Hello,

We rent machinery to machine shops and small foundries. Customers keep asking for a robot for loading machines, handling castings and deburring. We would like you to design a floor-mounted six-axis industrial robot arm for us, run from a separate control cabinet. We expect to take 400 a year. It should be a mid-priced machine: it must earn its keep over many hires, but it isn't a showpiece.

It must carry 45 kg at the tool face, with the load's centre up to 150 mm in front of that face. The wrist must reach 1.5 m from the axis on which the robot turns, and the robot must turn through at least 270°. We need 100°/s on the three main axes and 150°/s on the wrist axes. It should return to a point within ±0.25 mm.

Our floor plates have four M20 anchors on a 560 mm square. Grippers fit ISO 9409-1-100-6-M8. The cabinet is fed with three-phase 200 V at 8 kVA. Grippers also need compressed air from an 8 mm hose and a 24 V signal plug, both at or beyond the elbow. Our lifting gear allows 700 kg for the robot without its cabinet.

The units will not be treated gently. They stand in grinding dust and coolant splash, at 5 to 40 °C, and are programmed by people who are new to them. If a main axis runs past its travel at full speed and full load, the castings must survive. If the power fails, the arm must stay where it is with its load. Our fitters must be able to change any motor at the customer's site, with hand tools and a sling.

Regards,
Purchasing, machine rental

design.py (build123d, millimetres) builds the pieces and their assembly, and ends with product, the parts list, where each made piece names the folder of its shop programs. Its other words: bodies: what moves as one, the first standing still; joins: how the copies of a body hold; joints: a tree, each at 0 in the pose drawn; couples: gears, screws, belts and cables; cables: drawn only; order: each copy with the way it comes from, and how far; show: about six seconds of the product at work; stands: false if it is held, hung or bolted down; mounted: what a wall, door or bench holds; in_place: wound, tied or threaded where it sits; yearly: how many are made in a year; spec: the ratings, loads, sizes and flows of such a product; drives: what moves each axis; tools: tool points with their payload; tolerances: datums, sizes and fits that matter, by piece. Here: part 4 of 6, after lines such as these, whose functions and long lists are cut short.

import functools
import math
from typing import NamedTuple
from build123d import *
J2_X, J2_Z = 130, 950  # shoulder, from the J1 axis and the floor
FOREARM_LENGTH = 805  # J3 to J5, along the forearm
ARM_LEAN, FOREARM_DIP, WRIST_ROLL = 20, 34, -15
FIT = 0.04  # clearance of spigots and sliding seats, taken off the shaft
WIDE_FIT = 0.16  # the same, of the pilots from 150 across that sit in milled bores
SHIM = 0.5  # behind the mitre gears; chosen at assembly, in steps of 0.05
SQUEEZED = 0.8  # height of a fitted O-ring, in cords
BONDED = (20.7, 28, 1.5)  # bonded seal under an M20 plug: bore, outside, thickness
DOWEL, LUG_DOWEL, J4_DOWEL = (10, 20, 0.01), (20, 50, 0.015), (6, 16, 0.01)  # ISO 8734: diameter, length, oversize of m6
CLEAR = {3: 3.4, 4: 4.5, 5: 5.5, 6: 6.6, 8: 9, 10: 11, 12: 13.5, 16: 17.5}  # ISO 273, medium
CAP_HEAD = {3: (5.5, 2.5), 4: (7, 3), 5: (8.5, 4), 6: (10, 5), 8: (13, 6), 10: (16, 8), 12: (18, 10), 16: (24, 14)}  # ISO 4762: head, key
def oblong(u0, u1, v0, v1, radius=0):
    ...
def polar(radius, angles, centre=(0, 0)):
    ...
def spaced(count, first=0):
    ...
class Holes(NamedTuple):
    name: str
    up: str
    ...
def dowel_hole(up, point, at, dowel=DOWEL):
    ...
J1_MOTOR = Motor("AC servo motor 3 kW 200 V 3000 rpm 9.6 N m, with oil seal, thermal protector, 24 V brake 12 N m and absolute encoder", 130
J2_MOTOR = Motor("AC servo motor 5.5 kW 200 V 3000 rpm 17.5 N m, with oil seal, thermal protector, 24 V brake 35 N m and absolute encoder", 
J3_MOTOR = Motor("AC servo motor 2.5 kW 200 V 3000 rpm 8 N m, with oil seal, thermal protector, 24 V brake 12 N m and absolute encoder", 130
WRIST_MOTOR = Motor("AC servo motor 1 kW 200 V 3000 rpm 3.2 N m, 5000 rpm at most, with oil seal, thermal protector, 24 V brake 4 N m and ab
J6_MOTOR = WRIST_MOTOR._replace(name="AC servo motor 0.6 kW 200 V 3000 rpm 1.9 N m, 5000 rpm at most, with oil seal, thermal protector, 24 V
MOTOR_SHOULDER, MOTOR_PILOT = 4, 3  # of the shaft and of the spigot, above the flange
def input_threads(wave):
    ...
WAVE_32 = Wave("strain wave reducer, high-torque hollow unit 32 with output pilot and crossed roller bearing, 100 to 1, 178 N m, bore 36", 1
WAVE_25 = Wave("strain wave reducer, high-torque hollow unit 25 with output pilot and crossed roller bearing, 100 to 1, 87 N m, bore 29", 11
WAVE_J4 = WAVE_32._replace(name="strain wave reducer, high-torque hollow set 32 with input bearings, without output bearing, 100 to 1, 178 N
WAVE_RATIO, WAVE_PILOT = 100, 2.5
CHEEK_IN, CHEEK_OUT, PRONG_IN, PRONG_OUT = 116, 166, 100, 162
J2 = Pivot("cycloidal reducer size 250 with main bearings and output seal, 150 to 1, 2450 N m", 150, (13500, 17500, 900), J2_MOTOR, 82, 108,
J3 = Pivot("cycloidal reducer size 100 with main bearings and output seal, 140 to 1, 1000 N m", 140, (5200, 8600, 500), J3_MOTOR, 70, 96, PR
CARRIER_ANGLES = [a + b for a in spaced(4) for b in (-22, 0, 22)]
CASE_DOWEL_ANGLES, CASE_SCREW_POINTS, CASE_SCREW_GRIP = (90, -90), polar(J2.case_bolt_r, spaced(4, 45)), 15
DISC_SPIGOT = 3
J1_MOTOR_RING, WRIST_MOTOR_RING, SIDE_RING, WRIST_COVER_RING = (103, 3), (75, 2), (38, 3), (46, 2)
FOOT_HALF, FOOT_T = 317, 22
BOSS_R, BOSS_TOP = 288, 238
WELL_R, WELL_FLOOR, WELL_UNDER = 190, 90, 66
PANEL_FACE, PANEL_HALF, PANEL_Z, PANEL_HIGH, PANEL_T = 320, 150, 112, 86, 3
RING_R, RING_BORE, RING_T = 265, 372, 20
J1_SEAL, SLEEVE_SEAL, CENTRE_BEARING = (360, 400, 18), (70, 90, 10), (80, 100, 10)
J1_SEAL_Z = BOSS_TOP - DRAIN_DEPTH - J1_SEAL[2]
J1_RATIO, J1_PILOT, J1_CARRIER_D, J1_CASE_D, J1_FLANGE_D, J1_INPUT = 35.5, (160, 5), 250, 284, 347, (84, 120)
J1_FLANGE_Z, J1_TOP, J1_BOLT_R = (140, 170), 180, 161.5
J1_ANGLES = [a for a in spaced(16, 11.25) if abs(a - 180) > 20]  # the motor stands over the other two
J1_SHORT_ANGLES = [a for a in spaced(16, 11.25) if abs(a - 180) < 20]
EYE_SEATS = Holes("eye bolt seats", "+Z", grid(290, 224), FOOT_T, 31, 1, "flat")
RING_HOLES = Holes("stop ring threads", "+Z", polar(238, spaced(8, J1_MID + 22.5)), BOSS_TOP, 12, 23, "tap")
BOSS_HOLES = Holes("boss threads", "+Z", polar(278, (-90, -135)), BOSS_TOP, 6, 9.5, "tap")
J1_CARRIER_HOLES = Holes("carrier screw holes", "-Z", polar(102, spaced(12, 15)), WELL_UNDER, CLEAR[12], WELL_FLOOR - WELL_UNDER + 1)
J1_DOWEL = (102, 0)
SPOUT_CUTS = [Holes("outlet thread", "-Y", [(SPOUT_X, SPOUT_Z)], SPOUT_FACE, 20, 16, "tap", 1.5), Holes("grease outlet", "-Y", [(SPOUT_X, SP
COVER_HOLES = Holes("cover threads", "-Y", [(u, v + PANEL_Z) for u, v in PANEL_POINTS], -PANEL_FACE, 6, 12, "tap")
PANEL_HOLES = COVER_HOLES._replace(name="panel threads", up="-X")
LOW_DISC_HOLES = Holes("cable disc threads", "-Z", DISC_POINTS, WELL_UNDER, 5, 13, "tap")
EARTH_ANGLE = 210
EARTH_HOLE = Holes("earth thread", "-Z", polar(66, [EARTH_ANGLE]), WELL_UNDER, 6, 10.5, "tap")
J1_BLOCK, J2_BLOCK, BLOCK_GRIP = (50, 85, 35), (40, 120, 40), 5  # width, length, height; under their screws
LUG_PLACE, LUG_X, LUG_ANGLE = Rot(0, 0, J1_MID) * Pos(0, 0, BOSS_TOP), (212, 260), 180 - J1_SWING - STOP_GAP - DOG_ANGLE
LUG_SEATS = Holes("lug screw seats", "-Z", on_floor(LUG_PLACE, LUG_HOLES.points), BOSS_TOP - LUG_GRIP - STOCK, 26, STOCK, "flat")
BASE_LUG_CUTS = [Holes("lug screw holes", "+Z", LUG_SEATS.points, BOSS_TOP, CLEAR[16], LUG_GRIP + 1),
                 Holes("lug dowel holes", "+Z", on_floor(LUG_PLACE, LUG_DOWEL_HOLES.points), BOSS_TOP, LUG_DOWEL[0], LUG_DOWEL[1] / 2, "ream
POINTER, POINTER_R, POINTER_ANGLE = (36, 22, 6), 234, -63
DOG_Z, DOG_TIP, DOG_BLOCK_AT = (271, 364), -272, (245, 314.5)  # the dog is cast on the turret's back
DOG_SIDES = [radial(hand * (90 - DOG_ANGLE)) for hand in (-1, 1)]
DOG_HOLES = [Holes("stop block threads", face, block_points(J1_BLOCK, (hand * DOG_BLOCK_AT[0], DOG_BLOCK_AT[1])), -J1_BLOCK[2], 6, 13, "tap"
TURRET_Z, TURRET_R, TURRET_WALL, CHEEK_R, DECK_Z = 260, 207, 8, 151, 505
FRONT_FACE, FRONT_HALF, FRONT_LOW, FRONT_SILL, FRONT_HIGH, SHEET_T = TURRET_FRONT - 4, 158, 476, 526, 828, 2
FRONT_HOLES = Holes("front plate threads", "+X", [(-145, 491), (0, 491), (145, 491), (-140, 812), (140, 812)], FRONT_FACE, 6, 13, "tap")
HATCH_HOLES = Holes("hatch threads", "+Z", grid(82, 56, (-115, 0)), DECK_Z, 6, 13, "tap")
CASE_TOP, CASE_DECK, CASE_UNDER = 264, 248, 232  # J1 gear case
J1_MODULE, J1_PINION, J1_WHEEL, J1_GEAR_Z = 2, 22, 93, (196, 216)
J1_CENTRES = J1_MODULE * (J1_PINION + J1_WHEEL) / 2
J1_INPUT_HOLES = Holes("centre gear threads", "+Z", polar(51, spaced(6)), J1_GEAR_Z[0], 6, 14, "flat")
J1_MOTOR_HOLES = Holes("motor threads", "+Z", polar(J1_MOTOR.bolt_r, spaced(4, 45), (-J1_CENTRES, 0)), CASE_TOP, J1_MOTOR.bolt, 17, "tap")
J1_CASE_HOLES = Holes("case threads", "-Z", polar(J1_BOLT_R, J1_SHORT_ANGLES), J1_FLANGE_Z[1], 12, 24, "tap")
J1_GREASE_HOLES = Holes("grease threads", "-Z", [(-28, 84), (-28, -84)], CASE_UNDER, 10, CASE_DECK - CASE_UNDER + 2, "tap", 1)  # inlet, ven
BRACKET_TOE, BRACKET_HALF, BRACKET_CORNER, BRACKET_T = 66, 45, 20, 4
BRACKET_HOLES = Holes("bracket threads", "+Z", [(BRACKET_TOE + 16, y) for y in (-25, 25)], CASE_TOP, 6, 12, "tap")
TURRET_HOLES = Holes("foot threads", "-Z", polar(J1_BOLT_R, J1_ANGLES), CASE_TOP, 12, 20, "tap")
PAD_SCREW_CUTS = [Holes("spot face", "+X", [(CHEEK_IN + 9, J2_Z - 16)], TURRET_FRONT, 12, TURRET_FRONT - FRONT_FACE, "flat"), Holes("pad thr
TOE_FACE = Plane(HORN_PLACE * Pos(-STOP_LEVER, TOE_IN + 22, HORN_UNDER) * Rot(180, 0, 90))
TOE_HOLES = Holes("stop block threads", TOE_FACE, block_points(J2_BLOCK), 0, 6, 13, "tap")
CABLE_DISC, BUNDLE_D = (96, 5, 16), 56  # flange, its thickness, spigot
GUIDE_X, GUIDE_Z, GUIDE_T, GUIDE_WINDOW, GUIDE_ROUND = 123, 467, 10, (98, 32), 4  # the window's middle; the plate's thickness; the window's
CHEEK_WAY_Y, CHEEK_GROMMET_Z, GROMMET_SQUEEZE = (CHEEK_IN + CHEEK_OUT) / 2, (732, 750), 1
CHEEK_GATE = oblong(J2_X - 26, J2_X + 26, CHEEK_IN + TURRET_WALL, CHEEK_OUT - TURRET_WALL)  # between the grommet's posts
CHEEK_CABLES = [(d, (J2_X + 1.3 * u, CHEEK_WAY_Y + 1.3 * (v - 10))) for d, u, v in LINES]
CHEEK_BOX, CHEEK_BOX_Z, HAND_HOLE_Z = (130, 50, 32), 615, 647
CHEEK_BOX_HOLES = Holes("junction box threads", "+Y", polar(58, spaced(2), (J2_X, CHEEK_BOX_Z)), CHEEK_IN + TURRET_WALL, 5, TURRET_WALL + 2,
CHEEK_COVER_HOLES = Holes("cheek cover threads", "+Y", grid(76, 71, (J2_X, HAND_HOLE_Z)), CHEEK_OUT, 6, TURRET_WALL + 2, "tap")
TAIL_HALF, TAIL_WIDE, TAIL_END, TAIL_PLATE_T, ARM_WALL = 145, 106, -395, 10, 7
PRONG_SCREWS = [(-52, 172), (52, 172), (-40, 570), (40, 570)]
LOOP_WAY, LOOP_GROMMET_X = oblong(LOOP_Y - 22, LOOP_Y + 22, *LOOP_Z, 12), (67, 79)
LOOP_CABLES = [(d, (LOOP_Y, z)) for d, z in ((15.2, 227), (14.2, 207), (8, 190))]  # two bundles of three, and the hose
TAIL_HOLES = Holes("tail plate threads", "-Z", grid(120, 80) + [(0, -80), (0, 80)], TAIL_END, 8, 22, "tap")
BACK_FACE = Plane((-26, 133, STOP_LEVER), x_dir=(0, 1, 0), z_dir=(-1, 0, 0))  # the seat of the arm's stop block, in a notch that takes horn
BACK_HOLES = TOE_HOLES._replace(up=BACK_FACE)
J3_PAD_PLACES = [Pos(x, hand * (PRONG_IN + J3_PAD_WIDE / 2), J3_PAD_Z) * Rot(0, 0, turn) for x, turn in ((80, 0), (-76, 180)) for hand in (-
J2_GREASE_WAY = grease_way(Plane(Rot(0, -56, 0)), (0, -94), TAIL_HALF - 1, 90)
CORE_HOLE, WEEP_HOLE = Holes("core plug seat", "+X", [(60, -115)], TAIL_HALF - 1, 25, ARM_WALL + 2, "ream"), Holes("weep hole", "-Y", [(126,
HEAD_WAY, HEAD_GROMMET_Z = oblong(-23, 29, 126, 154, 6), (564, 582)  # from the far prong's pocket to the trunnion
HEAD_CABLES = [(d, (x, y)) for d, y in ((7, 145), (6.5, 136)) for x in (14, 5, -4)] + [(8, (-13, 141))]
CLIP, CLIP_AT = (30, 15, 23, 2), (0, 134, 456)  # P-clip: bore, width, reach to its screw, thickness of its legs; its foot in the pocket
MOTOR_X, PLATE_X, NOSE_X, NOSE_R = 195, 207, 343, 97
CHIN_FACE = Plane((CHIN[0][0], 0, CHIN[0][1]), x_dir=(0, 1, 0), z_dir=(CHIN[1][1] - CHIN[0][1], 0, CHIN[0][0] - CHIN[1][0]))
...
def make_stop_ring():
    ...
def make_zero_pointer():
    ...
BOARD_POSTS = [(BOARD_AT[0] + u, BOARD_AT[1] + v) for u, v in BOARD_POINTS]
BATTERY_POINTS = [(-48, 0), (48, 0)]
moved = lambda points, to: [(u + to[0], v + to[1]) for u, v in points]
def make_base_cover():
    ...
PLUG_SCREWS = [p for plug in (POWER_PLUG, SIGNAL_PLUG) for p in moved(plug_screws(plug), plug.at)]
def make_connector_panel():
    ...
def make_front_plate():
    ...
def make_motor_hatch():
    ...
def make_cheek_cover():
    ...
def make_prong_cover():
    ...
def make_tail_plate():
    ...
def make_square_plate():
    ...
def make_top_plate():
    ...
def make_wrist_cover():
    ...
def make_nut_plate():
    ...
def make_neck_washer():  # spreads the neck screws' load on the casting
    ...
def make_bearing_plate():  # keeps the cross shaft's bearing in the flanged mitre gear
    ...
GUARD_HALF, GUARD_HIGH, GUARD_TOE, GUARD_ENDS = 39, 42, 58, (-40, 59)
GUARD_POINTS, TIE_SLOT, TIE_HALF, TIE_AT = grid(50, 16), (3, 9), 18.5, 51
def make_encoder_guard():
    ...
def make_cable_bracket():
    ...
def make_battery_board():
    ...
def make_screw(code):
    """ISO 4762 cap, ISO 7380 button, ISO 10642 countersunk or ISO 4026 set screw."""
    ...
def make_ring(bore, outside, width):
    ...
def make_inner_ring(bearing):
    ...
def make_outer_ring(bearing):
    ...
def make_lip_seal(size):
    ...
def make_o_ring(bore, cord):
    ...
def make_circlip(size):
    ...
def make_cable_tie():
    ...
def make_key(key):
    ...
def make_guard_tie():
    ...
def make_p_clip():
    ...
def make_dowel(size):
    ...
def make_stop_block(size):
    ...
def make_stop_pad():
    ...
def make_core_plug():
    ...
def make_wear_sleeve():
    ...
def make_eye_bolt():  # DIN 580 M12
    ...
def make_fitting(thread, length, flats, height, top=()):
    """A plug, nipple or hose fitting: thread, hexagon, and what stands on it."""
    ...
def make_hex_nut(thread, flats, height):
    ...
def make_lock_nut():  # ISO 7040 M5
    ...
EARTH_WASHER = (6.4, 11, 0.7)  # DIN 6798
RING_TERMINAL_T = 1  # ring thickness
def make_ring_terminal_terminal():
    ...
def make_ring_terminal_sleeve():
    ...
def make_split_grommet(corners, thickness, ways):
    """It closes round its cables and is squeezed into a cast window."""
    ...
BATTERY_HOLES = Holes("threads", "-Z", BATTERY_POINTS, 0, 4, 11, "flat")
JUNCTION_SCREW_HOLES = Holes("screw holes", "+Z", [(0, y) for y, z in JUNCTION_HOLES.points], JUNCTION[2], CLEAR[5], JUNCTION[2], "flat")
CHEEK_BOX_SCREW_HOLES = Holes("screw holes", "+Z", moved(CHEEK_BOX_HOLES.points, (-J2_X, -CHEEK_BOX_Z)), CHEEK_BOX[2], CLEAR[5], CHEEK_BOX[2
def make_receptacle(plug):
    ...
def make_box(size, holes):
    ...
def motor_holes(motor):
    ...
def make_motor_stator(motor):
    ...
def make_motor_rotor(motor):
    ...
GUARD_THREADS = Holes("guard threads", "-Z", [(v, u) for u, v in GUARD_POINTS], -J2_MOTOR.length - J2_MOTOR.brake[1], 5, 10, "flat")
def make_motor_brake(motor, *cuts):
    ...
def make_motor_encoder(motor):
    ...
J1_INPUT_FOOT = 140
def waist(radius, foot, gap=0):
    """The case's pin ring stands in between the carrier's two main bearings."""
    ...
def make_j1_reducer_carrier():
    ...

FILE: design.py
def make_j1_reducer_case():
    bore, body, (low, high) = J1_CARRIER_D / 2 + 0.1, (J1_CASE_D - WIDE_FIT) / 2, J1_FLANGE_Z
    return make_turned(broken([(bore, WELL_FLOOR + 8), (body, WELL_FLOOR + 8), (body, low), (J1_FLANGE_D / 2, low), (J1_FLANGE_D / 2, high), (body, high), (body, J1_TOP), (bore, J1_TOP),
                               *waist(J1_CARRIER_D / 2, WELL_FLOOR + 20, 0.1)[::-1]], 1),
                       [Holes("screw holes", "+Z", polar(J1_BOLT_R, J1_ANGLES + J1_SHORT_ANGLES), high, CLEAR[12], high - low, "flat")])


def make_j1_reducer_input():
    return make_turned(broken(oblong(J1_INPUT[0] / 2, J1_INPUT[1] / 2, J1_INPUT_FOOT, J1_GEAR_Z[0])), [J1_INPUT_HOLES])


def carrier_top(joint):
    return joint.flange_z - DISC_SPIGOT - 3


def carrier_holes(joint):
    return Holes("screw holes", "+Z", polar(joint.carrier_bolt_r, CARRIER_ANGLES), joint.output_z + joint.carrier_grip, CLEAR[joint.carrier_bolt], joint.carrier_grip, "flat")


def input_top(joint):
    return joint.motor_z + joint.motor.shaft[1] + 24


CASE_SCREW_CUTS = [Holes("counterbores", "+Z", CASE_SCREW_POINTS, J2.flange_z, CAP_HEAD[J2.case_bolt][0] + 1, J2.flange_z - J2.fork_out - CASE_SCREW_GRIP, "flat"),
                   Holes("screw holes", "+Z", CASE_SCREW_POINTS, J2.fork_out + CASE_SCREW_GRIP, CLEAR[J2.case_bolt], CASE_SCREW_GRIP, "flat")]


def make_reducer_case(joint, *cuts):
    dowels = [dowel_hole("-Z", point, joint.fork_out) for point in polar(joint.case_bolt_r, CASE_DOWEL_ANGLES)]
    bore, body, floor = joint.carrier_d / 2 + 0.1, (joint.case_d - WIDE_FIT) / 2, joint.flange_z - DISC_SPIGOT - 1
    return make_turned(broken([(bore, joint.fork_in), (body, joint.fork_in), (body, joint.fork_out), (joint.disc_d / 2, joint.fork_out), (joint.disc_d / 2, joint.flange_z),
                               (joint.recess_d / 2, joint.flange_z), (joint.recess_d / 2, floor), (bore, floor), *waist(joint.carrier_d / 2, joint.fork_in, 0.1)[::-1]], 0.8), [flange_holes(joint, joint.flange_z, joint.flange_z - joint.fork_out), *dowels, *cuts])


def make_reducer_carrier(joint):
    bore, pilot, holes = joint.motor.shaft[0] / 2 + 9.3, (joint.motor.spigot - FIT) / 2, carrier_holes(joint)
    heads = holes._replace(at=carrier_top(joint), d=CAP_HEAD[joint.carrier_bolt][0] + 2, depth=carrier_top(joint) - holes.at)
    ways = Holes("grease ways", "+Z", polar(42, spaced(3)), carrier_top(joint), 16, carrier_top(joint) - joint.output_z + 6, "flat")
    return make_turned(broken([(bore, joint.output_z - 5), (pilot, joint.output_z - 5), (pilot, joint.output_z), (joint.carrier_d / 2, joint.output_z), *waist(joint.carrier_d / 2, joint.fork_in),
                               (joint.carrier_d / 2, carrier_top(joint)), (bore, carrier_top(joint))], 1), [heads, holes, ways, dowel_hole("-Z", carrier_dowel(joint), joint.output_z)])


def make_reducer_input(joint):
    motor = joint.motor
    bore, foot, end = (motor.shaft[0] + FIT / 2) / 2, joint.motor_z + MOTOR_SHOULDER, joint.motor_z + motor.shaft[1] + 2
    with BuildPart() as gear:
        revolve(half_section(broken([(bore, foot), (motor.shaft[0] / 2 + 9, foot), (motor.shaft[0] / 2 + 9, input_top(joint)), (4.5, input_top(joint)), (4.5, end), (bore, end)])), Axis.Z)
        add(prism(oblong(0, bore + motor.key[1] + 0.3, -motor.key[0] / 2, motor.key[0] / 2), level(foot), end - foot), mode=Mode.SUBTRACT)
    return gear.part


def wave_threads(wave):
    return Holes("threads", "+Z", polar(wave.output_bolt_r, spaced(12)), wave.output_z, wave.bolt, 1.5 * wave.bolt, "flat")


def make_wave_housing(wave):
    bore, body, race, top = wave.shaft_d / 2 + 0.3, (wave.body_d - FIT / 2) / 2, wave.output_d / 2 + wave.room, wave.output_z - WAVE_PILOT - 1
    return make_turned(broken([(bore, -wave.depth), (body, -wave.depth), (body, 0), (wave.flange_d / 2, 0), (wave.flange_d / 2, wave.flange), (body, wave.flange), (body, top), (race, top), (race, 2), (bore, 2)]),
                       [Holes("screw holes", "+Z", polar(wave.bolt_r, spaced(12)), wave.flange, CLEAR[wave.bolt], wave.flange, "flat")])


J4_OUTPUT_CUTS = [Holes("threads", "+Z", HUB_SCREW_HOLES.points, WAVE_J4.output_z, 6, 11, "flat"), *[dowel_hole("+Z", point, WAVE_J4.output_z, J4_DOWEL) for point in J4_DOWEL_POINTS]]


def make_wave_output(wave, *cuts):
    return make_turned(broken(oblong(wave.shaft_d / 2 + 0.3, wave.output_d / 2, 2.3, wave.output_z)), cuts or [wave_threads(wave)])


def make_wave_input(wave):
    step, top = -wave.depth - 0.4, wave.output_z + 1
    return make_turned([(wave.bore / 2, wave.input_z), (wave.input_d / 2, wave.input_z), (wave.input_d / 2, step), (wave.shaft_d / 2, step), (wave.shaft_d / 2, top), (wave.bore / 2, top)], [input_threads(wave)])


# ---------------------------------------------------------------- mitre gears: apex at the origin, a tooth on x, or a gap if flanged
def set_screw_hole(gear):
    return Holes("set screw", "+X", [(0, gear.screw[1])], gear.hub[0] / 2, gear.screw[0], (gear.hub[0] - gear.bore) / 2 + 1, "flat")


def make_mitre_gear(gear, spiral, flanged=False):
    """spiral: the teeth's angle, above zero for a right hand."""
    pitch_r, lean = gear.module * gear.teeth / 2, math.sqrt(0.5)
    cone = pitch_r / lean
    toe = 1 - gear.face / cone
    heel = lambda rise, wide=0: Vector(pitch_r + rise * lean, wide, pitch_r - rise * lean)
    flank = [(cone + rise * gear.module, involute_half_angle(gear.module, gear.teeth / lean, cone + rise * gear.module)) for rise in (-1.5, -0.8, -0.35, 0.1, 0.55, 1)]
    tooth = [heel(r * math.cos(a) - cone, hand * r * math.sin(a)) for hand in (1, -1) for r, a in flank[::hand]]
    sections = [Wire.make_polygon([p * size for p in tooth]).rotate(Axis.Z, math.degrees(math.tan(math.radians(spiral)) * math.log(size) / lean)) for size in (0.998, (1 + toe) / 2, toe + 0.002)]
    root, bore, pilot = heel(-1.25 * gear.module), (gear.bore + FIT) / 2, (WAVE_32.bore - FIT / 2) / 2
    back, nose = gear.back - SHIM * flanged, gear.nose[1] - SHIM
    rim = [(toe * (root.X + root.Z) - gear.front, gear.front), (toe * root.X, toe * root.Z), (root.X, root.Z), (root.X + root.Z - back, back)]
    if gear.front > toe * root.Z + 3:
        rim[0] = (toe * root.X - 1, gear.front)
        rim.insert(1, (toe * root.X - 1, toe * root.Z + 1))
    hub = [(pilot, back), (pilot, gear.back + 4), (8, gear.back + 4), (8, gear.front + SHAFT_BEARING[2]), (TUBE_SEAT, gear.front + SHAFT_BEARING[2]), (TUBE_SEAT, gear.front)] if flanged else [
        (gear.hub[0] / 2, gear.back), (gear.hub[0] / 2, gear.hub[1]), (gear.nose[0] / 2, gear.hub[1]), (gear.nose[0] / 2, nose), (bore, nose), (bore, gear.front)]
    with BuildPart() as wheel:
        revolve(half_section(rim + hub), Axis.Z)
        with PolarLocations(0, gear.teeth, 180 / gear.teeth if flanged else 0):
            add(Solid.make_loft(sections))
        if flanged:
            machine([Holes("screw holes", "-Z", input_threads(WAVE_32).points, gear.front, CLEAR[4], gear.back - gear.front + 1, "flat")])
        else:
            Box(gear.bore / 2 + gear.key[0] - gear.key[1] + 0.1, gear.key[0], 200, align=(Align.MAX, Align.CENTER, Align.CENTER), mode=Mode.SUBTRACT)
            machine([set_screw_hole(gear)])
    return wheel.part


def make_mitre_shim(gear):
    return make_turned(oblong(gear.bore / 2 + 0.05, gear.nose[0] / 2, gear.nose[1] - SHIM, gear.nose[1]))


def make_flange_shim():
    return make_turned(oblong(WAVE_32.bore / 2 + 0.05, WAVE_32.input_d / 2, BIG_MITRE.back - SHIM, BIG_MITRE.back), [Holes("screw holes", "+Z", input_threads(WAVE_32).points, BIG_MITRE.back, CLEAR[4], 1, "flat")])


# ================================================================ where the drives and screws go
def meshed(angle, pinion_teeth, wheel_teeth, wheel_turn):
    """The turn of a pinion that stands at this angle from its wheel."""
    return Rot(0, 0, angle + 180 + ((angle - wheel_turn) * wheel_teeth + 180) / pinion_teeth)


def wrist_motor(stage):
    return GEARBOX * Pos(*polar(WRIST_CENTRES, [stage.angle])[0], MOTOR_X)


def wrist_rotor(stage):
    return wrist_motor(stage) * meshed(stage.angle, stage.pinion, stage.wheel, WRIST_ROLL + 180)


def on(frame, places):
    return [frame * place for place in places]


def at_points(points, z, turn=Location()):
    return [Pos(u, v, z) * turn for u, v in points]


def key_place(shaft_d, key, middle):
    return Pos(key[1] - shaft_d / 2, 0, middle) * Rot(0, -90, 0)


def ring_places(ring, *faces):
    """An O-ring is squeezed under the origin of each of these frames."""
    return [face * Pos(0, 0, -SQUEEZED * ring[1] / 2) for face in faces]


def pinion_end(gear, above=0):
    return Pos(0, 0, max(z for r, z in gear.profile) + above)


J1_STATOR = Pos(-J1_CENTRES, 0, CASE_TOP) * Rot(0, 0, 90) * FLIP
J1_ROTOR = Pos(-J1_CENTRES, 0, CASE_TOP) * meshed(180, J1_PINION, J1_WHEEL, 0) * FLIP
J2_STATOR = ARM * NEAR * Pos(0, 0, J2.motor_z) * Rot(0, 0, -90)
J3_STATOR = ELBOW * NEAR * Pos(0, 0, J3.motor_z) * Rot(0, 0, 180)
GUARD = ARM * FAR * Pos(0, 0, -J2.motor_z - GUARD_THREADS.at)
J4_STATOR, J5_STATOR, J6_STATOR = wrist_motor(J4_STAGE) * Rot(0, 0, -90), wrist_motor(J5_STAGE) * Rot(0, 0, 90), wrist_motor(J6_STAGE) * Rot(0, 0, 90)
WHEELS = FOREARM * Rot(0, 0, 180)
J4_UNIT, J5_UNIT, J6_UNIT = Pos(0, 0, NOSE_X), WRIST * Pos(0, 0, J5_SEAT) * FLIP, HAND * ALONG_X * Pos(0, 0, J6_SEAT)
APEX = FOREARM * Pos(0, 0, FOREARM_LENGTH) * FLIP
SMALL_MITRES = [APEX, WRIST * FLIP, HAND, HAND * ALONG_X]  # right and left hand in turn
SHOULDER_SIDES, HEAD_SIDES = [SHOULDER * NEAR, SHOULDER * FAR], [HEAD * NEAR, HEAD * FAR]
PRONG_SIDES = [ARM * turn * Pos(0, 0, PRONG_OUT) for turn in (NEAR, FAR)]
DISC_FACES = [place * Pos(0, 0, joint.disc_z) for joint, places in ((J2, SHOULDER_SIDES), (J3, HEAD_SIDES)) for place in places]
EARTH = Pos(*EARTH_HOLE.points[0], WELL_UNDER - EARTH_WASHER[2]) * Rot(0, 0, EARTH_ANGLE) * FLIP
GUIDE_PLACE = Location(across(GUIDE_X)) * Pos(0, GUIDE_Z)
BOARD_PLACE = PANEL * Pos(*BOARD_AT, -STANDOFF) * Rot(0, 180, 0)
WRIST_PINIONS = [(J4_STAGE, J4_PINION), (J5_STAGE, J5_PINION), (J6_STAGE, J6_PINION)]
J1_BLOCK_PLACES = [Location(facing(face, (hand * DOG_BLOCK_AT[0], DOG_BLOCK_AT[1]), -J1_BLOCK[2])) for hand, face in zip((-1, 1), DOG_SIDES)]
BLOCK_SCREW_PLACES = [place for holes in (*DOG_HOLES, TOE_HOLES) for place in seats(holes, BLOCK_GRIP)] + on(ARM, seats(BACK_HOLES, BLOCK_GRIP))
DOWEL_PLACES = [frame * Pos(*point, joint_face - DOWEL[1] / 2) for frame, point, joint_face in (
    (Location(), J1_DOWEL, WELL_FLOOR), (ARM * NEAR, carrier_dowel(J2), J2.output_z), (ELBOW * NEAR, carrier_dowel(J3), J3.output_z), (FOREARM, (0, HUB_DOWEL), HUB_X), (FOREARM, (0, NECK_DOWEL), FOREARM_END),
    *[(frame * NEAR, point, joint.fork_out) for frame, joint in ((SHOULDER, J2), (HEAD, J3)) for point in polar(joint.case_bolt_r, CASE_DOWEL_ANGLES)], (FOREARM, (0, -NECK_DOWEL), FOREARM_END))]
PLUG_PLACES = DISC_FACES + seats(SPOUT_CUTS[0])
(J1_INLET, J1_VENT), (WRIST_INLET, WRIST_OUTLET) = at_points(J1_GREASE_HOLES.points, CASE_DECK), on(WRIST, seats(WRIST_DRILLED[0]))
NIPPLE_PLACES = [*on(ARM, seats(J2_GREASE_WAY[0])), *on(ELBOW, seats(J3_GREASE_WAY[0])), J1_INLET, *on(ELBOW, seats(NOSE_NIPPLE[-1])), WRIST_INLET, *on(HAND, seats(HAND_NIPPLE[-1]))]
OUTLET_PLACES = [*[p * Pos(*GREASE_VENT) for p in DISC_FACES[1::2]], J1_VENT, *on(ELBOW, seats(NOSE_PLUGS[-1])), WRIST_OUTLET, *on(HAND, seats(HAND_PLUG[-1])), *[p * Pos(*GREASE_VENT) for p in DISC_FACES[::2]]]
PEG_PLACES = [ELBOW * Pos(PEG_AT[0], 0, PEG_AT[1]) * turn for turn in (NEAR, FAR)]


def each(piece, places):
    return [place * piece for place in places]


if __name__ == "__main__":
    assembly = Compound(children=[
        Location() * make_base(),  # Base-1

        Pos(0, 0, BOSS_TOP) * make_stop_ring(),  # Stop ring-1
        LUG_PLACE * make_stop_lug(),  # Stop lug-1
        POINTER_PLACE * make_zero_pointer(),  # Zero pointer-1
        *each(make_screw("ISO10642 M12x40"), seats(RING_HOLES, RING_T)),  # Ring screw
        *each(make_screw("ISO4762 M16x65"), seats(LUG_SEATS, -LUG_SEATS.depth)),  # Lug screw
        *each(make_dowel(LUG_DOWEL), seats(BASE_LUG_CUTS[1], -LUG_DOWEL[1] / 2)),  # Lug dowel
        *each(make_screw("ISO4762 M6x8"), seats(BOSS_HOLES)),  # Boss screw
        *each(make_screw("ISO7380 M6x12"), on(POINTER_PLACE, at_points(POINTER_POINTS, POINTER[2]))),  # Pointer screw
        *each(make_eye_bolt(), [Pos(x, y, FOOT_T - EYE_SEATS.depth) * Rot(0, 0, 60 if x * y < 0 else -60) for x, y in EYE_SEATS.points]),  # Eye bolt
        Location() * make_cable_sleeve(),  # Cable sleeve-1
        Pos(0, 0, J1_SEAL_Z) * make_lip_seal(J1_SEAL),  # J1 lip seal-1
        Pos(0, -PANEL_FACE, PANEL_Z) * NEAR * make_base_cover(),  # Base cover-1
        *each(make_screw("ISO4762 M6x12"), seats(COVER_HOLES, PANEL_T)),  # Base cover screw
        PANEL * make_connector_panel(),  # Connector panel-1
        *each(make_screw("ISO4762 M6x12"), seats(PANEL_HOLES, PANEL_T)),  # Panel screw
        PANEL * Pos(*POWER_PLUG.at, PANEL_T) * make_receptacle(POWER_PLUG),  # Power receptacle-1
        PANEL * Pos(*SIGNAL_PLUG.at, PANEL_T) * make_receptacle(SIGNAL_PLUG),  # Signal receptacle-1
        *each(make_screw("ISO4762 M4x14"), on(PANEL, at_points(PLUG_SCREWS, PANEL_T + PLUG_FLANGE))),  # Receptacle screw
        *each(make_hex_nut(4, 7, 3.2), on(PANEL, at_points(PLUG_SCREWS, 0, FLIP))),  # Receptacle nut
        PANEL * Pos(*BATTERY_AT, PANEL_T) * make_box(BATTERY_BOX, BATTERY_HOLES),  # Battery box-1
        *each(make_screw("ISO4762 M4x12"), on(PANEL, at_points(moved(BATTERY_POINTS, BATTERY_AT), 0, FLIP))),  # Battery box screw
        PANEL * Pos(*AIR_INLET, PANEL_T) * make_fitting(16, 18, 22, 8, ((9, 8), (9, 20))),  # Air inlet-1
        PANEL * Pos(*AIR_INLET, -5) * make_hex_nut(16, 22, 5),  # Air inlet nut-1
        *each(make_hex_nut(3, 5.5, STANDOFF), on(PANEL, at_points(BOARD_POSTS, -STANDOFF))),  # Board standoff
        BOARD_PLACE * make_battery_board(),  # Battery board-1
        *each(make_screw("ISO4762 M3x8"), on(PANEL, at_points(BOARD_POSTS, PANEL_T))),  # Standoff screw
        *each(make_screw("ISO4762 M3x6"), on(PANEL, at_points(BOARD_POSTS, -STANDOFF - BOARD[2], FLIP))),  # Board screw
        Pos(0, 0, WELL_UNDER - CABLE_DISC[1]) * make_cable_disc(),  # Cable disc-1
        Pos(0, 0, WELL_UNDER + CABLE_DISC[2]) * make_cable_tie(),  # Cable tie-1
        GUIDE_PLACE * make_cable_guide(),  # Cable guide-1
        *each(make_lock_nut(), on(GUIDE_PLACE, at_points(GUIDE_HOLES.points, -BRACKET_T, FLIP))),  # Cable disc nut
        *each(make_screw("ISO4762 M5x16"), seats(LOW_DISC_HOLES, CABLE_DISC[1]) + on(GUIDE_PLACE, seats(GUIDE_HOLES))),  # Cable disc screw
        seats(EARTH_HOLE)[0] * make_ring(*EARTH_WASHER),  # Earth washer-1
        EARTH * make_ring_terminal_terminal(),  # Earth terminal-1
        EARTH * make_ring_terminal_sleeve(),  # Earth terminal sleeve-1
        EARTH * Pos(0, 0, RING_TERMINAL_T) * make_screw("ISO4762 M6x10"),  # Earth screw-1
        Location() * make_j1_reducer_carrier(),  # J1 reducer carrier-1
        *each(make_dowel(DOWEL), DOWEL_PLACES),  # Flange dowel
        *each(make_screw("ISO4762 M12x45"), seats(J1_CARRIER_HOLES)),  # J1 carrier screw
        Location() * make_turret(),  # Turret-1
        Location() * make_j1_gear_case(),  # J1 gear case-1
        Location() * make_wear_sleeve(),  # Wear sleeve-1
        Location() * make_j1_reducer_case(),  # J1 reducer case-1
        Location() * make_j1_reducer_input(),  # J1 reducer input-1
        Location() * make_centre_gear(),  # Centre gear-1
        *each(make_screw("ISO4762 M6x30"), seats(CENTRE_GEAR.holes[0])),  # Centre gear screw
        Pos(0, 0, CASE_UNDER) * make_inner_ring(CENTRE_BEARING),  # Centre bearing inner ring-1
        Pos(0, 0, CASE_UNDER) * make_outer_ring(CENTRE_BEARING),  # Centre bearing outer ring-1
        Pos(0, 0, CASE_UNDER + CENTRE_BEARING[2] + 5) * make_lip_seal(SLEEVE_SEAL),  # Sleeve lip seal-1
        *each(make_screw("ISO4762 M12x140"), at_points(TURRET_HOLES.points, J1_FLANGE_Z[0], FLIP)),  # Turret screw
        *each(make_screw("ISO4762 M12x50"), at_points(J1_CASE_HOLES.points, J1_FLANGE_Z[0], FLIP)),  # J1 case screw
        J1_STATOR * make_motor_stator(J1_MOTOR),  # J1 motor stator-1
        J1_ROTOR * make_motor_rotor(J1_MOTOR),  # J1 motor rotor-1
        J1_STATOR * make_motor_brake(J1_MOTOR),  # J1 motor brake-1
        J1_STATOR * make_motor_encoder(J1_MOTOR),  # J1 motor encoder-1
        *each(make_screw("ISO4762 M8x25"), seats(J1_MOTOR_HOLES, J1_MOTOR.flange)),  # J1 motor screw
        *each(make_o_ring(*J1_MOTOR_RING), ring_places(J1_MOTOR_RING, Pos(-J1_CENTRES, 0, CASE_TOP - MOTOR_PILOT))),  # J1 motor O-ring
        J1_ROTOR * make_j1_pinion(),  # J1 pinion-1
        J1_ROTOR * pinion_end(J1_PINION_GEAR) * make_ring(10.5, 28, 4),  # J1 pinion washer-1
        J1_ROTOR * pinion_end(J1_PINION_GEAR, 4) * make_screw("ISO4762 M10x25"),  # J1 pinion screw-1
        Location() * make_cable_bracket(),  # Cable bracket-1
        *each(make_screw("ISO4762 M6x12"), seats(BRACKET_HOLES, BRACKET_T)),  # Bracket screw
        *each(make_stop_block(J1_BLOCK), J1_BLOCK_PLACES),  # J1 buffer
        *each(make_stop_block(J2_BLOCK), [Location(TOE_FACE), ARM * Location(BACK_FACE)]),  # J2 buffer
        *each(make_screw("ISO4762 M6x16"), BLOCK_SCREW_PLACES),  # Buffer screw
        seats(PAD_SCREW_CUTS[1])[0] * make_screw("ISO4762 M6x10"),  # Cheek pad screw-1
        Pos(0, 0, CHEEK_GROMMET_Z[0]) * make_split_grommet(CHEEK_GATE, CHEEK_GROMMET_Z[1] - CHEEK_GROMMET_Z[0], CHEEK_CABLES),  # Cheek grommet-1
        Pos(J2_X, CHEEK_BOX_HOLES.at, CHEEK_BOX_Z) * FAR * make_box(CHEEK_BOX, CHEEK_BOX_SCREW_HOLES),  # Cheek junction box-1
        *each(make_screw("ISO4762 M5x40"), seats(CHEEK_BOX_HOLES, CHEEK_BOX[2])),  # Cheek box screw
        Location(side(CHEEK_OUT + SHEET_T)) * make_cheek_cover(),  # Cheek cover-1
        *each(make_screw("ISO7380 M6x10"), seats(CHEEK_COVER_HOLES, SHEET_T)),  # Cheek cover screw
        Location(across(FRONT_FACE)) * make_front_plate(),  # Front plate-1
        *each(make_screw("ISO4762 M6x12"), seats(FRONT_HOLES, SHEET_T)),  # Front plate screw
        Pos(0, 0, DECK_Z) * make_motor_hatch(),  # Motor hatch-1
        *each(make_screw("ISO7380 M6x12"), seats(HATCH_HOLES, SHEET_T)),  # Hatch screw
        ARM * make_lower_arm(),  # Lower arm-1
        ARM * seats(CORE_HOLE)[0] * make_core_plug(),  # Core plug-1
        SHOULDER * NEAR * make_reducer_case(J2, *CASE_SCREW_CUTS),  # J2 reducer case-1
        *each(make_screw("ISO4762 M10x35"), on(SHOULDER * NEAR, seats(CASE_SCREW_CUTS[1]))),  # J2 case screw
        ARM * NEAR * make_reducer_carrier(J2),  # J2 reducer carrier-1
        J2_STATOR * Pos(0, 0, -J2.motor_z) * make_reducer_input(J2),  # J2 reducer input-1
        *each(make_screw("ISO4762 M12x90"), on(ARM * NEAR, seats(carrier_holes(J2)))),  # J2 carrier screw
        J2_STATOR * make_motor_stator(J2_MOTOR),  # J2 motor stator-1
        J2_STATOR * make_motor_rotor(J2_MOTOR),  # J2 motor rotor-1
        J2_STATOR * make_motor_brake(J2_MOTOR, GUARD_THREADS),  # J2 motor brake-1
        J2_STATOR * make_motor_encoder(J2_MOTOR),  # J2 motor encoder-1
        *each(make_screw("ISO4762 M12x35"), on(J2_STATOR, seats(motor_holes(J2_MOTOR)))),  # J2 motor screw
        GUARD * make_encoder_guard(),  # Encoder guard-1
        *each(make_screw("ISO4762 M5x10"), on(GUARD, at_points(GUARD_POINTS, SHEET_T))),  # Guard screw
        GUARD * Pos(0, TIE_AT, GUARD_HIGH) * make_guard_tie(),  # Guard tie-1
        ARM * NEAR * Pos(0, 0, input_top(J2)) * make_screw("ISO4762 M8x40"),  # J2 input screw-1
        SHOULDER * FAR * Pos(0, 0, J2.bearing_z) * make_inner_ring(J2.bearing),  # Shoulder bearing inner ring-1
        SHOULDER * FAR * Pos(0, 0, J2.bearing_z) * make_outer_ring(J2.bearing),  # Shoulder bearing outer ring-1
        SHOULDER * FAR * make_shoulder_trunnion(),  # Shoulder trunnion-1
        *each(make_shoulder_disc(), SHOULDER_SIDES),  # Shoulder disc
        *each(make_o_ring(*J2.disc_ring), ring_places(J2.disc_ring, *[p * Pos(0, 0, J2.flange_z) * FLIP for p in SHOULDER_SIDES])),  # Shoulder O-ring
        *each(make_o_ring(*J2.hub_ring), ring_places(J2.hub_ring, ARM * NEAR * Pos(0, 0, J2.output_z), J2_STATOR * FLIP)),  # J2 hub O-ring
        *each(make_screw("ISO4762 M10x60"), [p * q for p in SHOULDER_SIDES for q in seats(flange_holes(J2, J2.disc_z, 0))]),  # Shoulder disc screw
        ELBOW * make_elbow_housing(),  # Elbow housing-1
        HEAD * NEAR * make_reducer_case(J3),  # J3 reducer case-1
        ELBOW * NEAR * make_reducer_carrier(J3),  # J3 reducer carrier-1
        J3_STATOR * Pos(0, 0, -J3.motor_z) * make_reducer_input(J3),  # J3 reducer input-1
        *each(make_screw("ISO4762 M10x80"), on(ELBOW * NEAR, seats(carrier_holes(J3)))),  # J3 carrier screw
        J3_STATOR * make_motor_stator(J3_MOTOR),  # J3 motor stator-1
        J3_STATOR * make_motor_rotor(J3_MOTOR),  # J3 motor rotor-1
        J3_STATOR * make_motor_brake(J3_MOTOR),  # J3 motor brake-1
        J3_STATOR * make_motor_encoder(J3_MOTOR),  # J3 motor encoder-1
        *each(make_screw("ISO4762 M8x25"), on(J3_STATOR, seats(motor_holes(J3_MOTOR)))),  # J3 motor screw
        ELBOW * NEAR * Pos(0, 0, input_top(J3)) * make_screw("ISO4762 M8x40"),  # J3 input screw-1
        HEAD * FAR * Pos(0, 0, J3.bearing_z) * make_inner_ring(J3.bearing),  # Elbow bearing inner ring-1
        HEAD * FAR * Pos(0, 0, J3.bearing_z) * make_outer_ring(J3.bearing),  # Elbow bearing outer ring-1
        HEAD * FAR * make_elbow_trunnion(),  # Elbow trunnion-1
        *each(make_elbow_disc(), HEAD_SIDES),  # Elbow disc
        *each(make_o_ring(*J3.disc_ring), ring_places(J3.disc_ring, *[p * Pos(0, 0, J3.flange_z) * FLIP for p in HEAD_SIDES])),  # Elbow O-ring
        *each(make_o_ring(*J3.hub_ring), ring_places(J3.hub_ring, ELBOW * NEAR * Pos(0, 0, J3.output_z), J3_STATOR * FLIP)),  # J3 hub O-ring
        *each(make_screw("ISO4762 M8x35"), [p * q for p in HEAD_SIDES for q in seats(flange_holes(J3, J3.disc_z, 0))]),  # Elbow disc screw
        *each(make_ring(*BONDED), PLUG_PLACES),  # Plug seal
        *each(make_fitting(20, 14, 27, 12), [p * Pos(0, 0, BONDED[2]) for p in PLUG_PLACES]),  # Grease plug
        *each(make_fitting(10, 5.5, 11, 3, ((2.2, 3), (2.2, 6), (3.2, 8), (2, 10))), NIPPLE_PLACES),  # Grease nipple
        *each(make_fitting(10, 8, 14, 5), OUTLET_PLACES),  # Blanking plug
        *each(make_prong_cover(), PRONG_SIDES),  # Prong cover
        *each(make_screw("ISO4762 M6x12"), [p * q for p in PRONG_SIDES for q in at_points(PRONG_SCREWS[:2], SHEET_T)]),  # Prong cover screw
        *each(make_screw("ISO7380 M6x12"), [p * q for p in PRONG_SIDES for q in at_points(PRONG_SCREWS[2:], SHEET_T)]),  # Prong top screw
        ARM * Location(across(LOOP_GROMMET_X[0])) * make_split_grommet(LOOP_WAY, LOOP_GROMMET_X[1] - LOOP_GROMMET_X[0], LOOP_CABLES),  # Loop grommet-1
        ARM * Pos(0, 0, HEAD_GROMMET_Z[0]) * make_split_grommet(HEAD_WAY, HEAD_GROMMET_Z[1] - HEAD_GROMMET_Z[0], HEAD_CABLES),  # Head grommet-1
        ARM * Pos(*CLIP_AT) * NEAR * make_p_clip(),  # Loop clip-1
        ARM * Pos(*CLIP_AT) * NEAR * Pos(CLIP[2], 0, CLIP[3]) * make_screw("ISO4762 M6x16"),  # Loop clip screw-1
        *each(make_stop_pad(), on(ARM, J3_PAD_PLACES)),  # J3 buffer
        ARM * Pos(0, 0, TAIL_END - TAIL_PLATE_T) * make_tail_plate(),  # Tail plate-1
        *each(make_screw("ISO10642 M8x25"), on(ARM, seats(TAIL_HOLES, TAIL_PLATE_T))),  # Tail plate screw
        ELBOW * make_elbow_hood(),  # Elbow hood-1
        *each(make_screw("ISO7380 M5x14"), on(ELBOW, seats(HOOD_HOLES[0]) + seats(HOOD_HOLES[1]) + seats(HOOD_VENT))),  # Hood screw
        ELBOW * Pos(0, 0, HOOD_TOP) * make_top_plate(),  # Top plate-1
        *each(make_screw("ISO7380 M4x8"), on(ELBOW, seats(TOP_PLATE_HOLES, SHEET_T))),  # Top plate screw
        *each(make_o_ring(*SIDE_RING), ring_places(SIDE_RING, ELBOW * Pos(SIDE_PAD[0], SIDE_PAD_Y, SIDE_PAD[1]) * NEAR)),  # Square plate O-ring
        ELBOW * Pos(SIDE_PAD[0], SIDE_PAD_Y, SIDE_PAD[1]) * NEAR * make_square_plate(),  # Square plate-1
        *each(make_screw("ISO4762 M6x16"), on(ELBOW, seats(SIDE_PLATE_HOLES, SIDE_PLATE[2]))),  # Square plate screw
        *each(make_stop_peg(), [p * Pos(0, 0, PEG_SEAT) for p in PEG_PLACES]),  # Stop peg
        *each(make_screw("ISO4762 M12x50"), [p * Pos(0, 0, PEG_SEAT + PEG_GRIP) for p in PEG_PLACES]),  # Stop peg screw
        *each(make_nut_plate(), [p * Pos(0, 0, NUT_PLATE_Y - NUT_PLATE[2]) for p in PEG_PLACES]),  # Nut plate
        ELBOW * Location(across(TUB_GROMMET_X[0])) * make_split_grommet(TUB_WAY, TUB_GROMMET_X[1] - TUB_GROMMET_X[0], TUB_CABLES),  # Grommet-1
        ELBOW * seats(AIR_HOLE)[0] * make_fitting(16, 14, 19, 6, ((7, 6), (7, 16))),  # Air outlet-1
        ELBOW * seats(TOOL_SOCKET_HOLE)[0] * make_fitting(16, 14, 19, 5, ((7.5, 5), (7.5, 17))),  # Tool socket-1
        ELBOW * Pos(JUNCTION_HOLES.at, 0, JUNCTION_Z) * Rot(0, -90, 0) * make_box(JUNCTION, JUNCTION_SCREW_HOLES),  # Junction box-1
        *each(make_screw("ISO4762 M5x50"), on(ELBOW, seats(JUNCTION_HOLES, JUNCTION[2]))),  # Junction box screw
        ELBOW * make_motor_plate(),  # Motor plate-1
        *each(make_screw("ISO4762 M6x16"), on(ELBOW, seats(PLATE_HOLES, 5.5))),  # Motor plate screw
        *each(make_turned(broken(oblong(0, 3, 0, 20))), on(ELBOW, seats(PLATE_DOWELS, -9))),  # Motor plate dowel
        J4_STATOR * make_motor_stator(WRIST_MOTOR),  # J4 motor stator-1
        wrist_rotor(J4_STAGE) * make_motor_rotor(WRIST_MOTOR),  # J4 motor rotor-1
        J4_STATOR * make_motor_brake(WRIST_MOTOR),  # J4 motor brake-1
        J4_STATOR * make_motor_encoder(WRIST_MOTOR),  # J4 motor encoder-1
        wrist_rotor(J4_STAGE) * make_j4_pinion(),  # J4 pinion-1
        J5_STATOR * make_motor_stator(WRIST_MOTOR),  # J5 motor stator-1
        wrist_rotor(J5_STAGE) * make_motor_rotor(WRIST_MOTOR),  # J5 motor rotor-1
        J5_STATOR * make_motor_brake(WRIST_MOTOR),  # J5 motor brake-1
        J5_STATOR * make_motor_encoder(WRIST_MOTOR),  # J5 motor encoder-1
        wrist_rotor(J5_STAGE) * make_j5_pinion(),  # J5 pinion-1
        J6_STATOR * make_motor_stator(J6_MOTOR),  # J6 motor stator-1
        wrist_rotor(J6_STAGE) * make_motor_rotor(J6_MOTOR),  # J6 motor rotor-1
        J6_STATOR * make_motor_brake(J6_MOTOR),  # J6 motor brake-1
        J6_STATOR * make_motor_encoder(J6_MOTOR),  # J6 motor encoder-1
        wrist_rotor(J6_STAGE) * make_j6_pinion(),  # J6 pinion-1
        *each(make_o_ring(*WRIST_MOTOR_RING), ring_places(WRIST_MOTOR_RING, *[wrist_motor(s) * Pos(0, 0, MOTOR_PILOT) * FLIP for s, g in WRIST_PINIONS])),  # Wrist motor O-ring
        *each(make_screw("ISO4762 M6x18"), on(ELBOW, seats(WRIST_MOTOR_HOLES, WRIST_MOTOR.flange))),  # Wrist motor screw
        *each(make_ring(8.4, 23, 4), [wrist_rotor(s) * pinion_end(g) for s, g in WRIST_PINIONS]),  # Pinion washer
        wrist_rotor(J4_STAGE) * pinion_end(J4_PINION, 4) * make_screw("ISO4762 M8x40"),  # J4 pinion screw-1
        *each(make_screw("ISO4762 M8x25"), [wrist_rotor(s) * pinion_end(g, 4) for s, g in WRIST_PINIONS[1:]]),  # Pinion screw

        GEARBOX * make_collar(),  # Collar-1
        *each(make_screw("ISO4762 M8x35"), on(ELBOW, seats(COLLAR_HOLES, COLLAR_X - NOSE_X))),  # Collar screw
        GEARBOX * J4_UNIT * make_wave_housing(WAVE_J4),  # J4 reducer housing-1
        FOREARM * J4_UNIT * make_wave_output(WAVE_J4, *J4_OUTPUT_CUTS),  # J4 reducer output-1
        FOREARM * J4_UNIT * make_wave_input(WAVE_J4),  # J4 reducer input-1
        *each(make_screw("ISO4762 M5x20"), on(GEARBOX, seats(J4_HOLES, WAVE_32.flange))),  # J4 reducer screw
        WHEELS * make_j4_gear(),  # J4 gear-1
        *each(make_screw("ISO4762 M4x60"), on(WHEELS, seats(J4_WHEEL.holes[0]))),  # J4 gear screw
        GEARBOX * Pos(0, 0, HUB_FOOT) * make_inner_ring(COLLAR_BEARING),  # Collar bearing inner ring-1
        GEARBOX * Pos(0, 0, HUB_FOOT) * make_outer_ring(COLLAR_BEARING),  # Collar bearing outer ring-1
        GEARBOX * make_bearing_retainer(),  # Bearing retainer-1
        *each(make_screw("ISO10642 M5x20"), on(GEARBOX, seats(RETAINER_CUTS[0]))),  # Retainer screw
        GEARBOX * Pos(0, 0, NECK_X - COLLAR_SEAL[2]) * make_lip_seal(COLLAR_SEAL),  # Collar lip seal-1
        FOREARM * make_j4_hub(),  # J4 hub-1
        FOREARM * make_j4_clamp_ring(),  # J4 clamp ring-1
        *each(make_screw("ISO4762 M4x20"), on(FOREARM, seats(CLAMP_SCREW_HOLES))),  # J4 clamp screw
        *each(make_dowel(J4_DOWEL), on(FOREARM, at_points(J4_DOWEL_POINTS, J4_OUTPUT_X - J4_DOWEL[1] / 2))),  # J4 dowel
        *each(make_screw("ISO4762 M6x50"), on(FOREARM, seats(HUB_SCREW_HOLES))),  # Hub screw
        *each(make_lip_seal(TUBE_SEAL), on(FOREARM, [Pos(0, 0, HUB_FLOOR - TUBE_SEAL[2] - 1), Pos(0, 0, TIP_SEAL_X + TUBE_SEAL[2]) * FLIP])),  # Tube lip seal
        FOREARM * make_forearm(),  # Forearm-1
        *each(make_screw("ISO4762 M8x30"), on(FOREARM, seats(HUB_HOLES, FOREARM_X - HUB_X))),  # Forearm screw
        WRIST * make_wrist_housing(),  # Wrist housing-1
        FOREARM * Pos(0, 0, FOREARM_WEB - SHEET_T) * make_neck_washer(),  # Neck washer-1
        *each(make_screw("ISO4762 M6x30"), on(WRIST, seats(NECK_HOLES, FOREARM_END - FOREARM_WEB + SHEET_T))),  # Neck screw
        *each(make_o_ring(*WRIST_COVER_RING), ring_places(WRIST_COVER_RING, WRIST * Location(MITRE_FACE))),  # Wrist cover O-ring
        WRIST * Location(MITRE_FACE) * make_wrist_cover(),  # Wrist cover-1
        *each(make_screw("ISO7380 M4x8"), on(WRIST, seats(WRIST_COVER_HOLES, SHEET_T))),  # Wrist cover screw
        FOREARM * make_tube_shaft(),  # Tube shaft-1
        WHEELS * make_j5_gear(),  # J5 gear-1
        *each(make_key(TUBE_KEY), [FOREARM * key_place(TUBE_BEARING[0], TUBE_KEY, z) for z in TUBE_KEYS]),  # Tube key
        FOREARM * Pos(0, 0, J6_STAGE.x - SHAFT_CLIP[1]) * make_circlip(SHAFT_CLIP),  # Shaft circlip-1
        FOREARM * Pos(0, 0, J5_STAGE.x - TUBE_CLIP[1]) * make_circlip(TUBE_CLIP),  # Tube circlip-1
        FOREARM * Pos(0, 0, J4_STAGE.x) * make_inner_ring(TUBE_BEARING),  # Tube bearing inner ring-1
        FOREARM * Pos(0, 0, J4_STAGE.x) * make_outer_ring(TUBE_BEARING),  # Tube bearing outer ring-1
        FOREARM * Pos(0, 0, TUBE_NECK) * make_inner_ring(NECK_BEARING),  # Neck bearing inner ring-1
        FOREARM * Pos(0, 0, TUBE_NECK) * make_outer_ring(NECK_BEARING),  # Neck bearing outer ring-1
        APEX * make_mitre_gear(BIG_MITRE, SPIRAL),  # Large mitre gear-1
        APEX * make_mitre_shim(BIG_MITRE),  # Large shim-1
        APEX * Pos(BIG_MITRE.bore / 2 + 6, 0, BIG_MITRE.screw[1]) * ALONG_X * make_screw("ISO4026 M5x6"),  # Large set screw-1
        WRIST * FLIP * make_mitre_gear(BIG_MITRE, -SPIRAL, flanged=True),  # Flanged mitre gear-1
        WRIST * FLIP * make_flange_shim(),  # Flange shim-1
        WRIST * Pos(0, 0, -BIG_MITRE.front) * make_bearing_plate(),  # Bearing plate-1
        *each(make_screw("ISO4762 M4x14"), on(WRIST, at_points(input_threads(WAVE_32).points, SHEET_T - BIG_MITRE.front))),  # Mitre gear screw
        FOREARM * make_centre_shaft(),  # Centre shaft-1
        WHEELS * make_j6_gear(),  # J6 gear-1
        HAND * make_cross_shaft(),  # Cross shaft-1
        *each(make_inner_ring(SHAFT_BEARING), [FOREARM * Pos(0, 0, SHAFT_NECK), HAND * Pos(0, 0, CROSS_NECK), FOREARM * Pos(0, 0, TUBE_START)]),  # Shaft bearing inner ring
        *each(make_outer_ring(SHAFT_BEARING), [FOREARM * Pos(0, 0, SHAFT_NECK), HAND * Pos(0, 0, CROSS_NECK), FOREARM * Pos(0, 0, TUBE_START)]),  # Shaft bearing outer ring
        *each(make_mitre_gear(SMALL_MITRE, SPIRAL), SMALL_MITRES[::2]),  # Right mitre gear
        *each(make_mitre_gear(SMALL_MITRE, -SPIRAL), SMALL_MITRES[1::2]),  # Left mitre gear
        *each(make_mitre_shim(SMALL_MITRE), SMALL_MITRES),  # Small shim
        *each(make_screw("ISO4026 M4x6"), [p * Pos(SMALL_MITRE.bore / 2 + 6, 0, SMALL_MITRE.screw[1]) * ALONG_X for p in SMALL_MITRES]),  # Small set screw
        *each(make_key(SHAFT_KEY), [FOREARM * key_place(SHAFT_BEARING[0], SHAFT_KEY, SHAFT_KEYS[0])] + [p * key_place(SMALL_MITRE.bore, SHAFT_KEY, SMALL_MITRE.back) for p in SMALL_MITRES]),  # Shaft key
        J5_UNIT * make_wave_housing(WAVE_32),  # J5 reducer housing-1
        J5_UNIT * make_wave_output(WAVE_32),  # J5 reducer output-1
        J5_UNIT * make_wave_input(WAVE_32),  # J5 reducer input-1
        *each(make_screw("ISO4762 M5x20"), on(WRIST, seats(J5_HOLES, WAVE_32.flange))),  # J5 reducer screw
        HAND * make_j5_output_disc(),  # J5 output disc-1
        *each(make_screw("ISO4762 M5x14"), on(HAND, seats(J5_DISC_CUTS[0]))),  # J5 disc screw
        HAND * make_tilting_body(),  # Tilting body-1
        *each(make_screw("ISO4762 M6x25"), on(HAND, seats(HAND_UNDER[0], -HAND_UNDER[0].depth))),  # Tilting body screw
        HAND * Pos(0, 0, CROSS_FOOT - CROSS_BEARING[2]) * make_inner_ring(CROSS_BEARING),  # Cross bearing inner ring-1
        HAND * Pos(0, 0, CROSS_FOOT - CROSS_BEARING[2]) * make_outer_ring(CROSS_BEARING),  # Cross bearing outer ring-1
        J6_UNIT * make_wave_housing(WAVE_25),  # J6 reducer housing-1
        J6_UNIT * make_wave_output(WAVE_25),  # J6 reducer output-1
        J6_UNIT * make_wave_input(WAVE_25),  # J6 reducer input-1
        HAND * ALONG_X * make_j6_input_shaft(),  # J6 input shaft-1
        *each(make_screw("ISO4762 M3x8"), on(HAND * ALONG_X, seats(STUB_CUTS[1]))),  # J6 input screw
        HAND * ALONG_X * make_j6_clamp_ring(),  # J6 clamp ring-1
        *each(make_screw("ISO4762 M4x25"), on(HAND * ALONG_X, seats(CAP_HOLES))),  # J6 reducer screw
        HAND * ALONG_X * make_tool_flange(),  # Tool flange-1
        *each(make_screw("ISO4762 M4x20"), on(HAND * ALONG_X, seats(TOOL_CUTS[1]))),  # Tool flange screw
    ])


# ================================================================ the product
YELLOW, DARK, BLACK, ZINC, BRIGHT, GREY, RUBBER = "#e0ac14 paint", "#4f4742 paint", "blackened steel", "zinc steel", "bright steel", "grey steel", "black rubber"


def made(folder, material, finish):
    return {"folder": folder, "material": material, "finish": finish}


def bought(name, material, finish, grams, tapped=None, **more):
    return {"bought": name, "material": material, "finish": finish, "grams": round(grams, 1), **({"threads": tapped} if tapped else {}), **more}


def o_ring(bore, cord):
    return {"bought": f"ORING {bore}x{cord}"}


def copies(name, last, first=1):
    return [f"{name}-{k}" for k in range(first, last + 1)]


def spot(frame, x=0, y=0, z=0):
    return [round(v, 3) for v in (frame * Pos(x, y, z)).position]


def way(frame, x=0, y=0, z=0):
    return [round(v, 6) for v in ((frame * Pos(x, y, z)).position - frame.position).normalized()]


def hinge(name, carrier, body, frame, limits=None):
    return {"name": name, "type": "hinge", "on": carrier, "moves": body, "at": spot(frame), "axis": way(frame, z=1), **({"range": limits} if limits else {})}


def geared(follows, drive, ratio, *between, **more):
    return {"follows": follows, "drive": drive, "ratio": ratio, "between": between, **more}


def drive(axis, rated, peak, speed, **more):
    return {"joint": axis, "by": [f"{axis} motor stator-1", f"{axis} motor rotor-1"], "rated": rated, "peak": peak, "speed": speed, "brake": True, **more}


def put(direction, travel, *names):
    return {"put": list(names), "from": direction, "travel": travel}


def steer(names, *moves):
    """A way in of several straight moves, (direction, length) each, from the place outward."""
    return {"put": names, "path": [[round(length * v, 3) for v in direction] for direction, length in moves]}


def round_forearm(name, frame, angles, lift):
    """Screws that come in from the side, then go home along the forearm."""
    return [steer([f"{name}-{k + 1}"], (AHEAD, lift), (way(frame, *polar(1, [a])[0]), 40), (AHEAD, 200)) for k, a in enumerate(angles)]


def fit_block(name, place, last_screw):
    return [put(way(place, z=1), 60, name), put(way(place, z=1), 70, *copies("Buffer screw", last_screw, last_screw - 1))]


def group(name, first, *steps):
    return {"group": name, "steps": [{"put": first}, *steps]}


def motor_parts(axis):
    return [f"{axis} motor {part}-1" for part in ("stator", "rotor", "brake", "encoder")]


def cycloid_parts(axis):
    return [f"{axis} reducer {part}-1" for part in ("case", "carrier", "input")]


def wave_parts(axis):
    return [f"{axis} reducer {part}-1" for part in ("housing", "output", "input")]


UP, DOWN, TOWARD, AWAY, FRONT, BACK = [0, 0, 1], [0, 0, -1], [0, -1, 0], [0, 1, 0], [1, 0, 0], [-1, 0, 0]
AHEAD, BEHIND, ABOVE, WRIST_UP, WRIST_DOWN = way(ELBOW, 1), way(ELBOW, -1), way(ELBOW, z=1), way(WRIST, z=1), way(WRIST, z=-1)
CHIN_OUT, MITRE_OUT = way(ELBOW * Location(CHIN_FACE), z=1), way(WRIST * Location(MITRE_FACE), z=1)

# ---------------------------------------------------------------- harness
BEND = 3.3  # radius of the cables' fixed bends, in diameters
# Through J1, in the order of TRUNKS: the height at which each leaves the axis, and its place across the cable guide.
ARC_FOOT, ROW_Y = (320, 347, 385, 359, 337, 347, 350), (30, 41, -27, -39, -17, -3, 15)
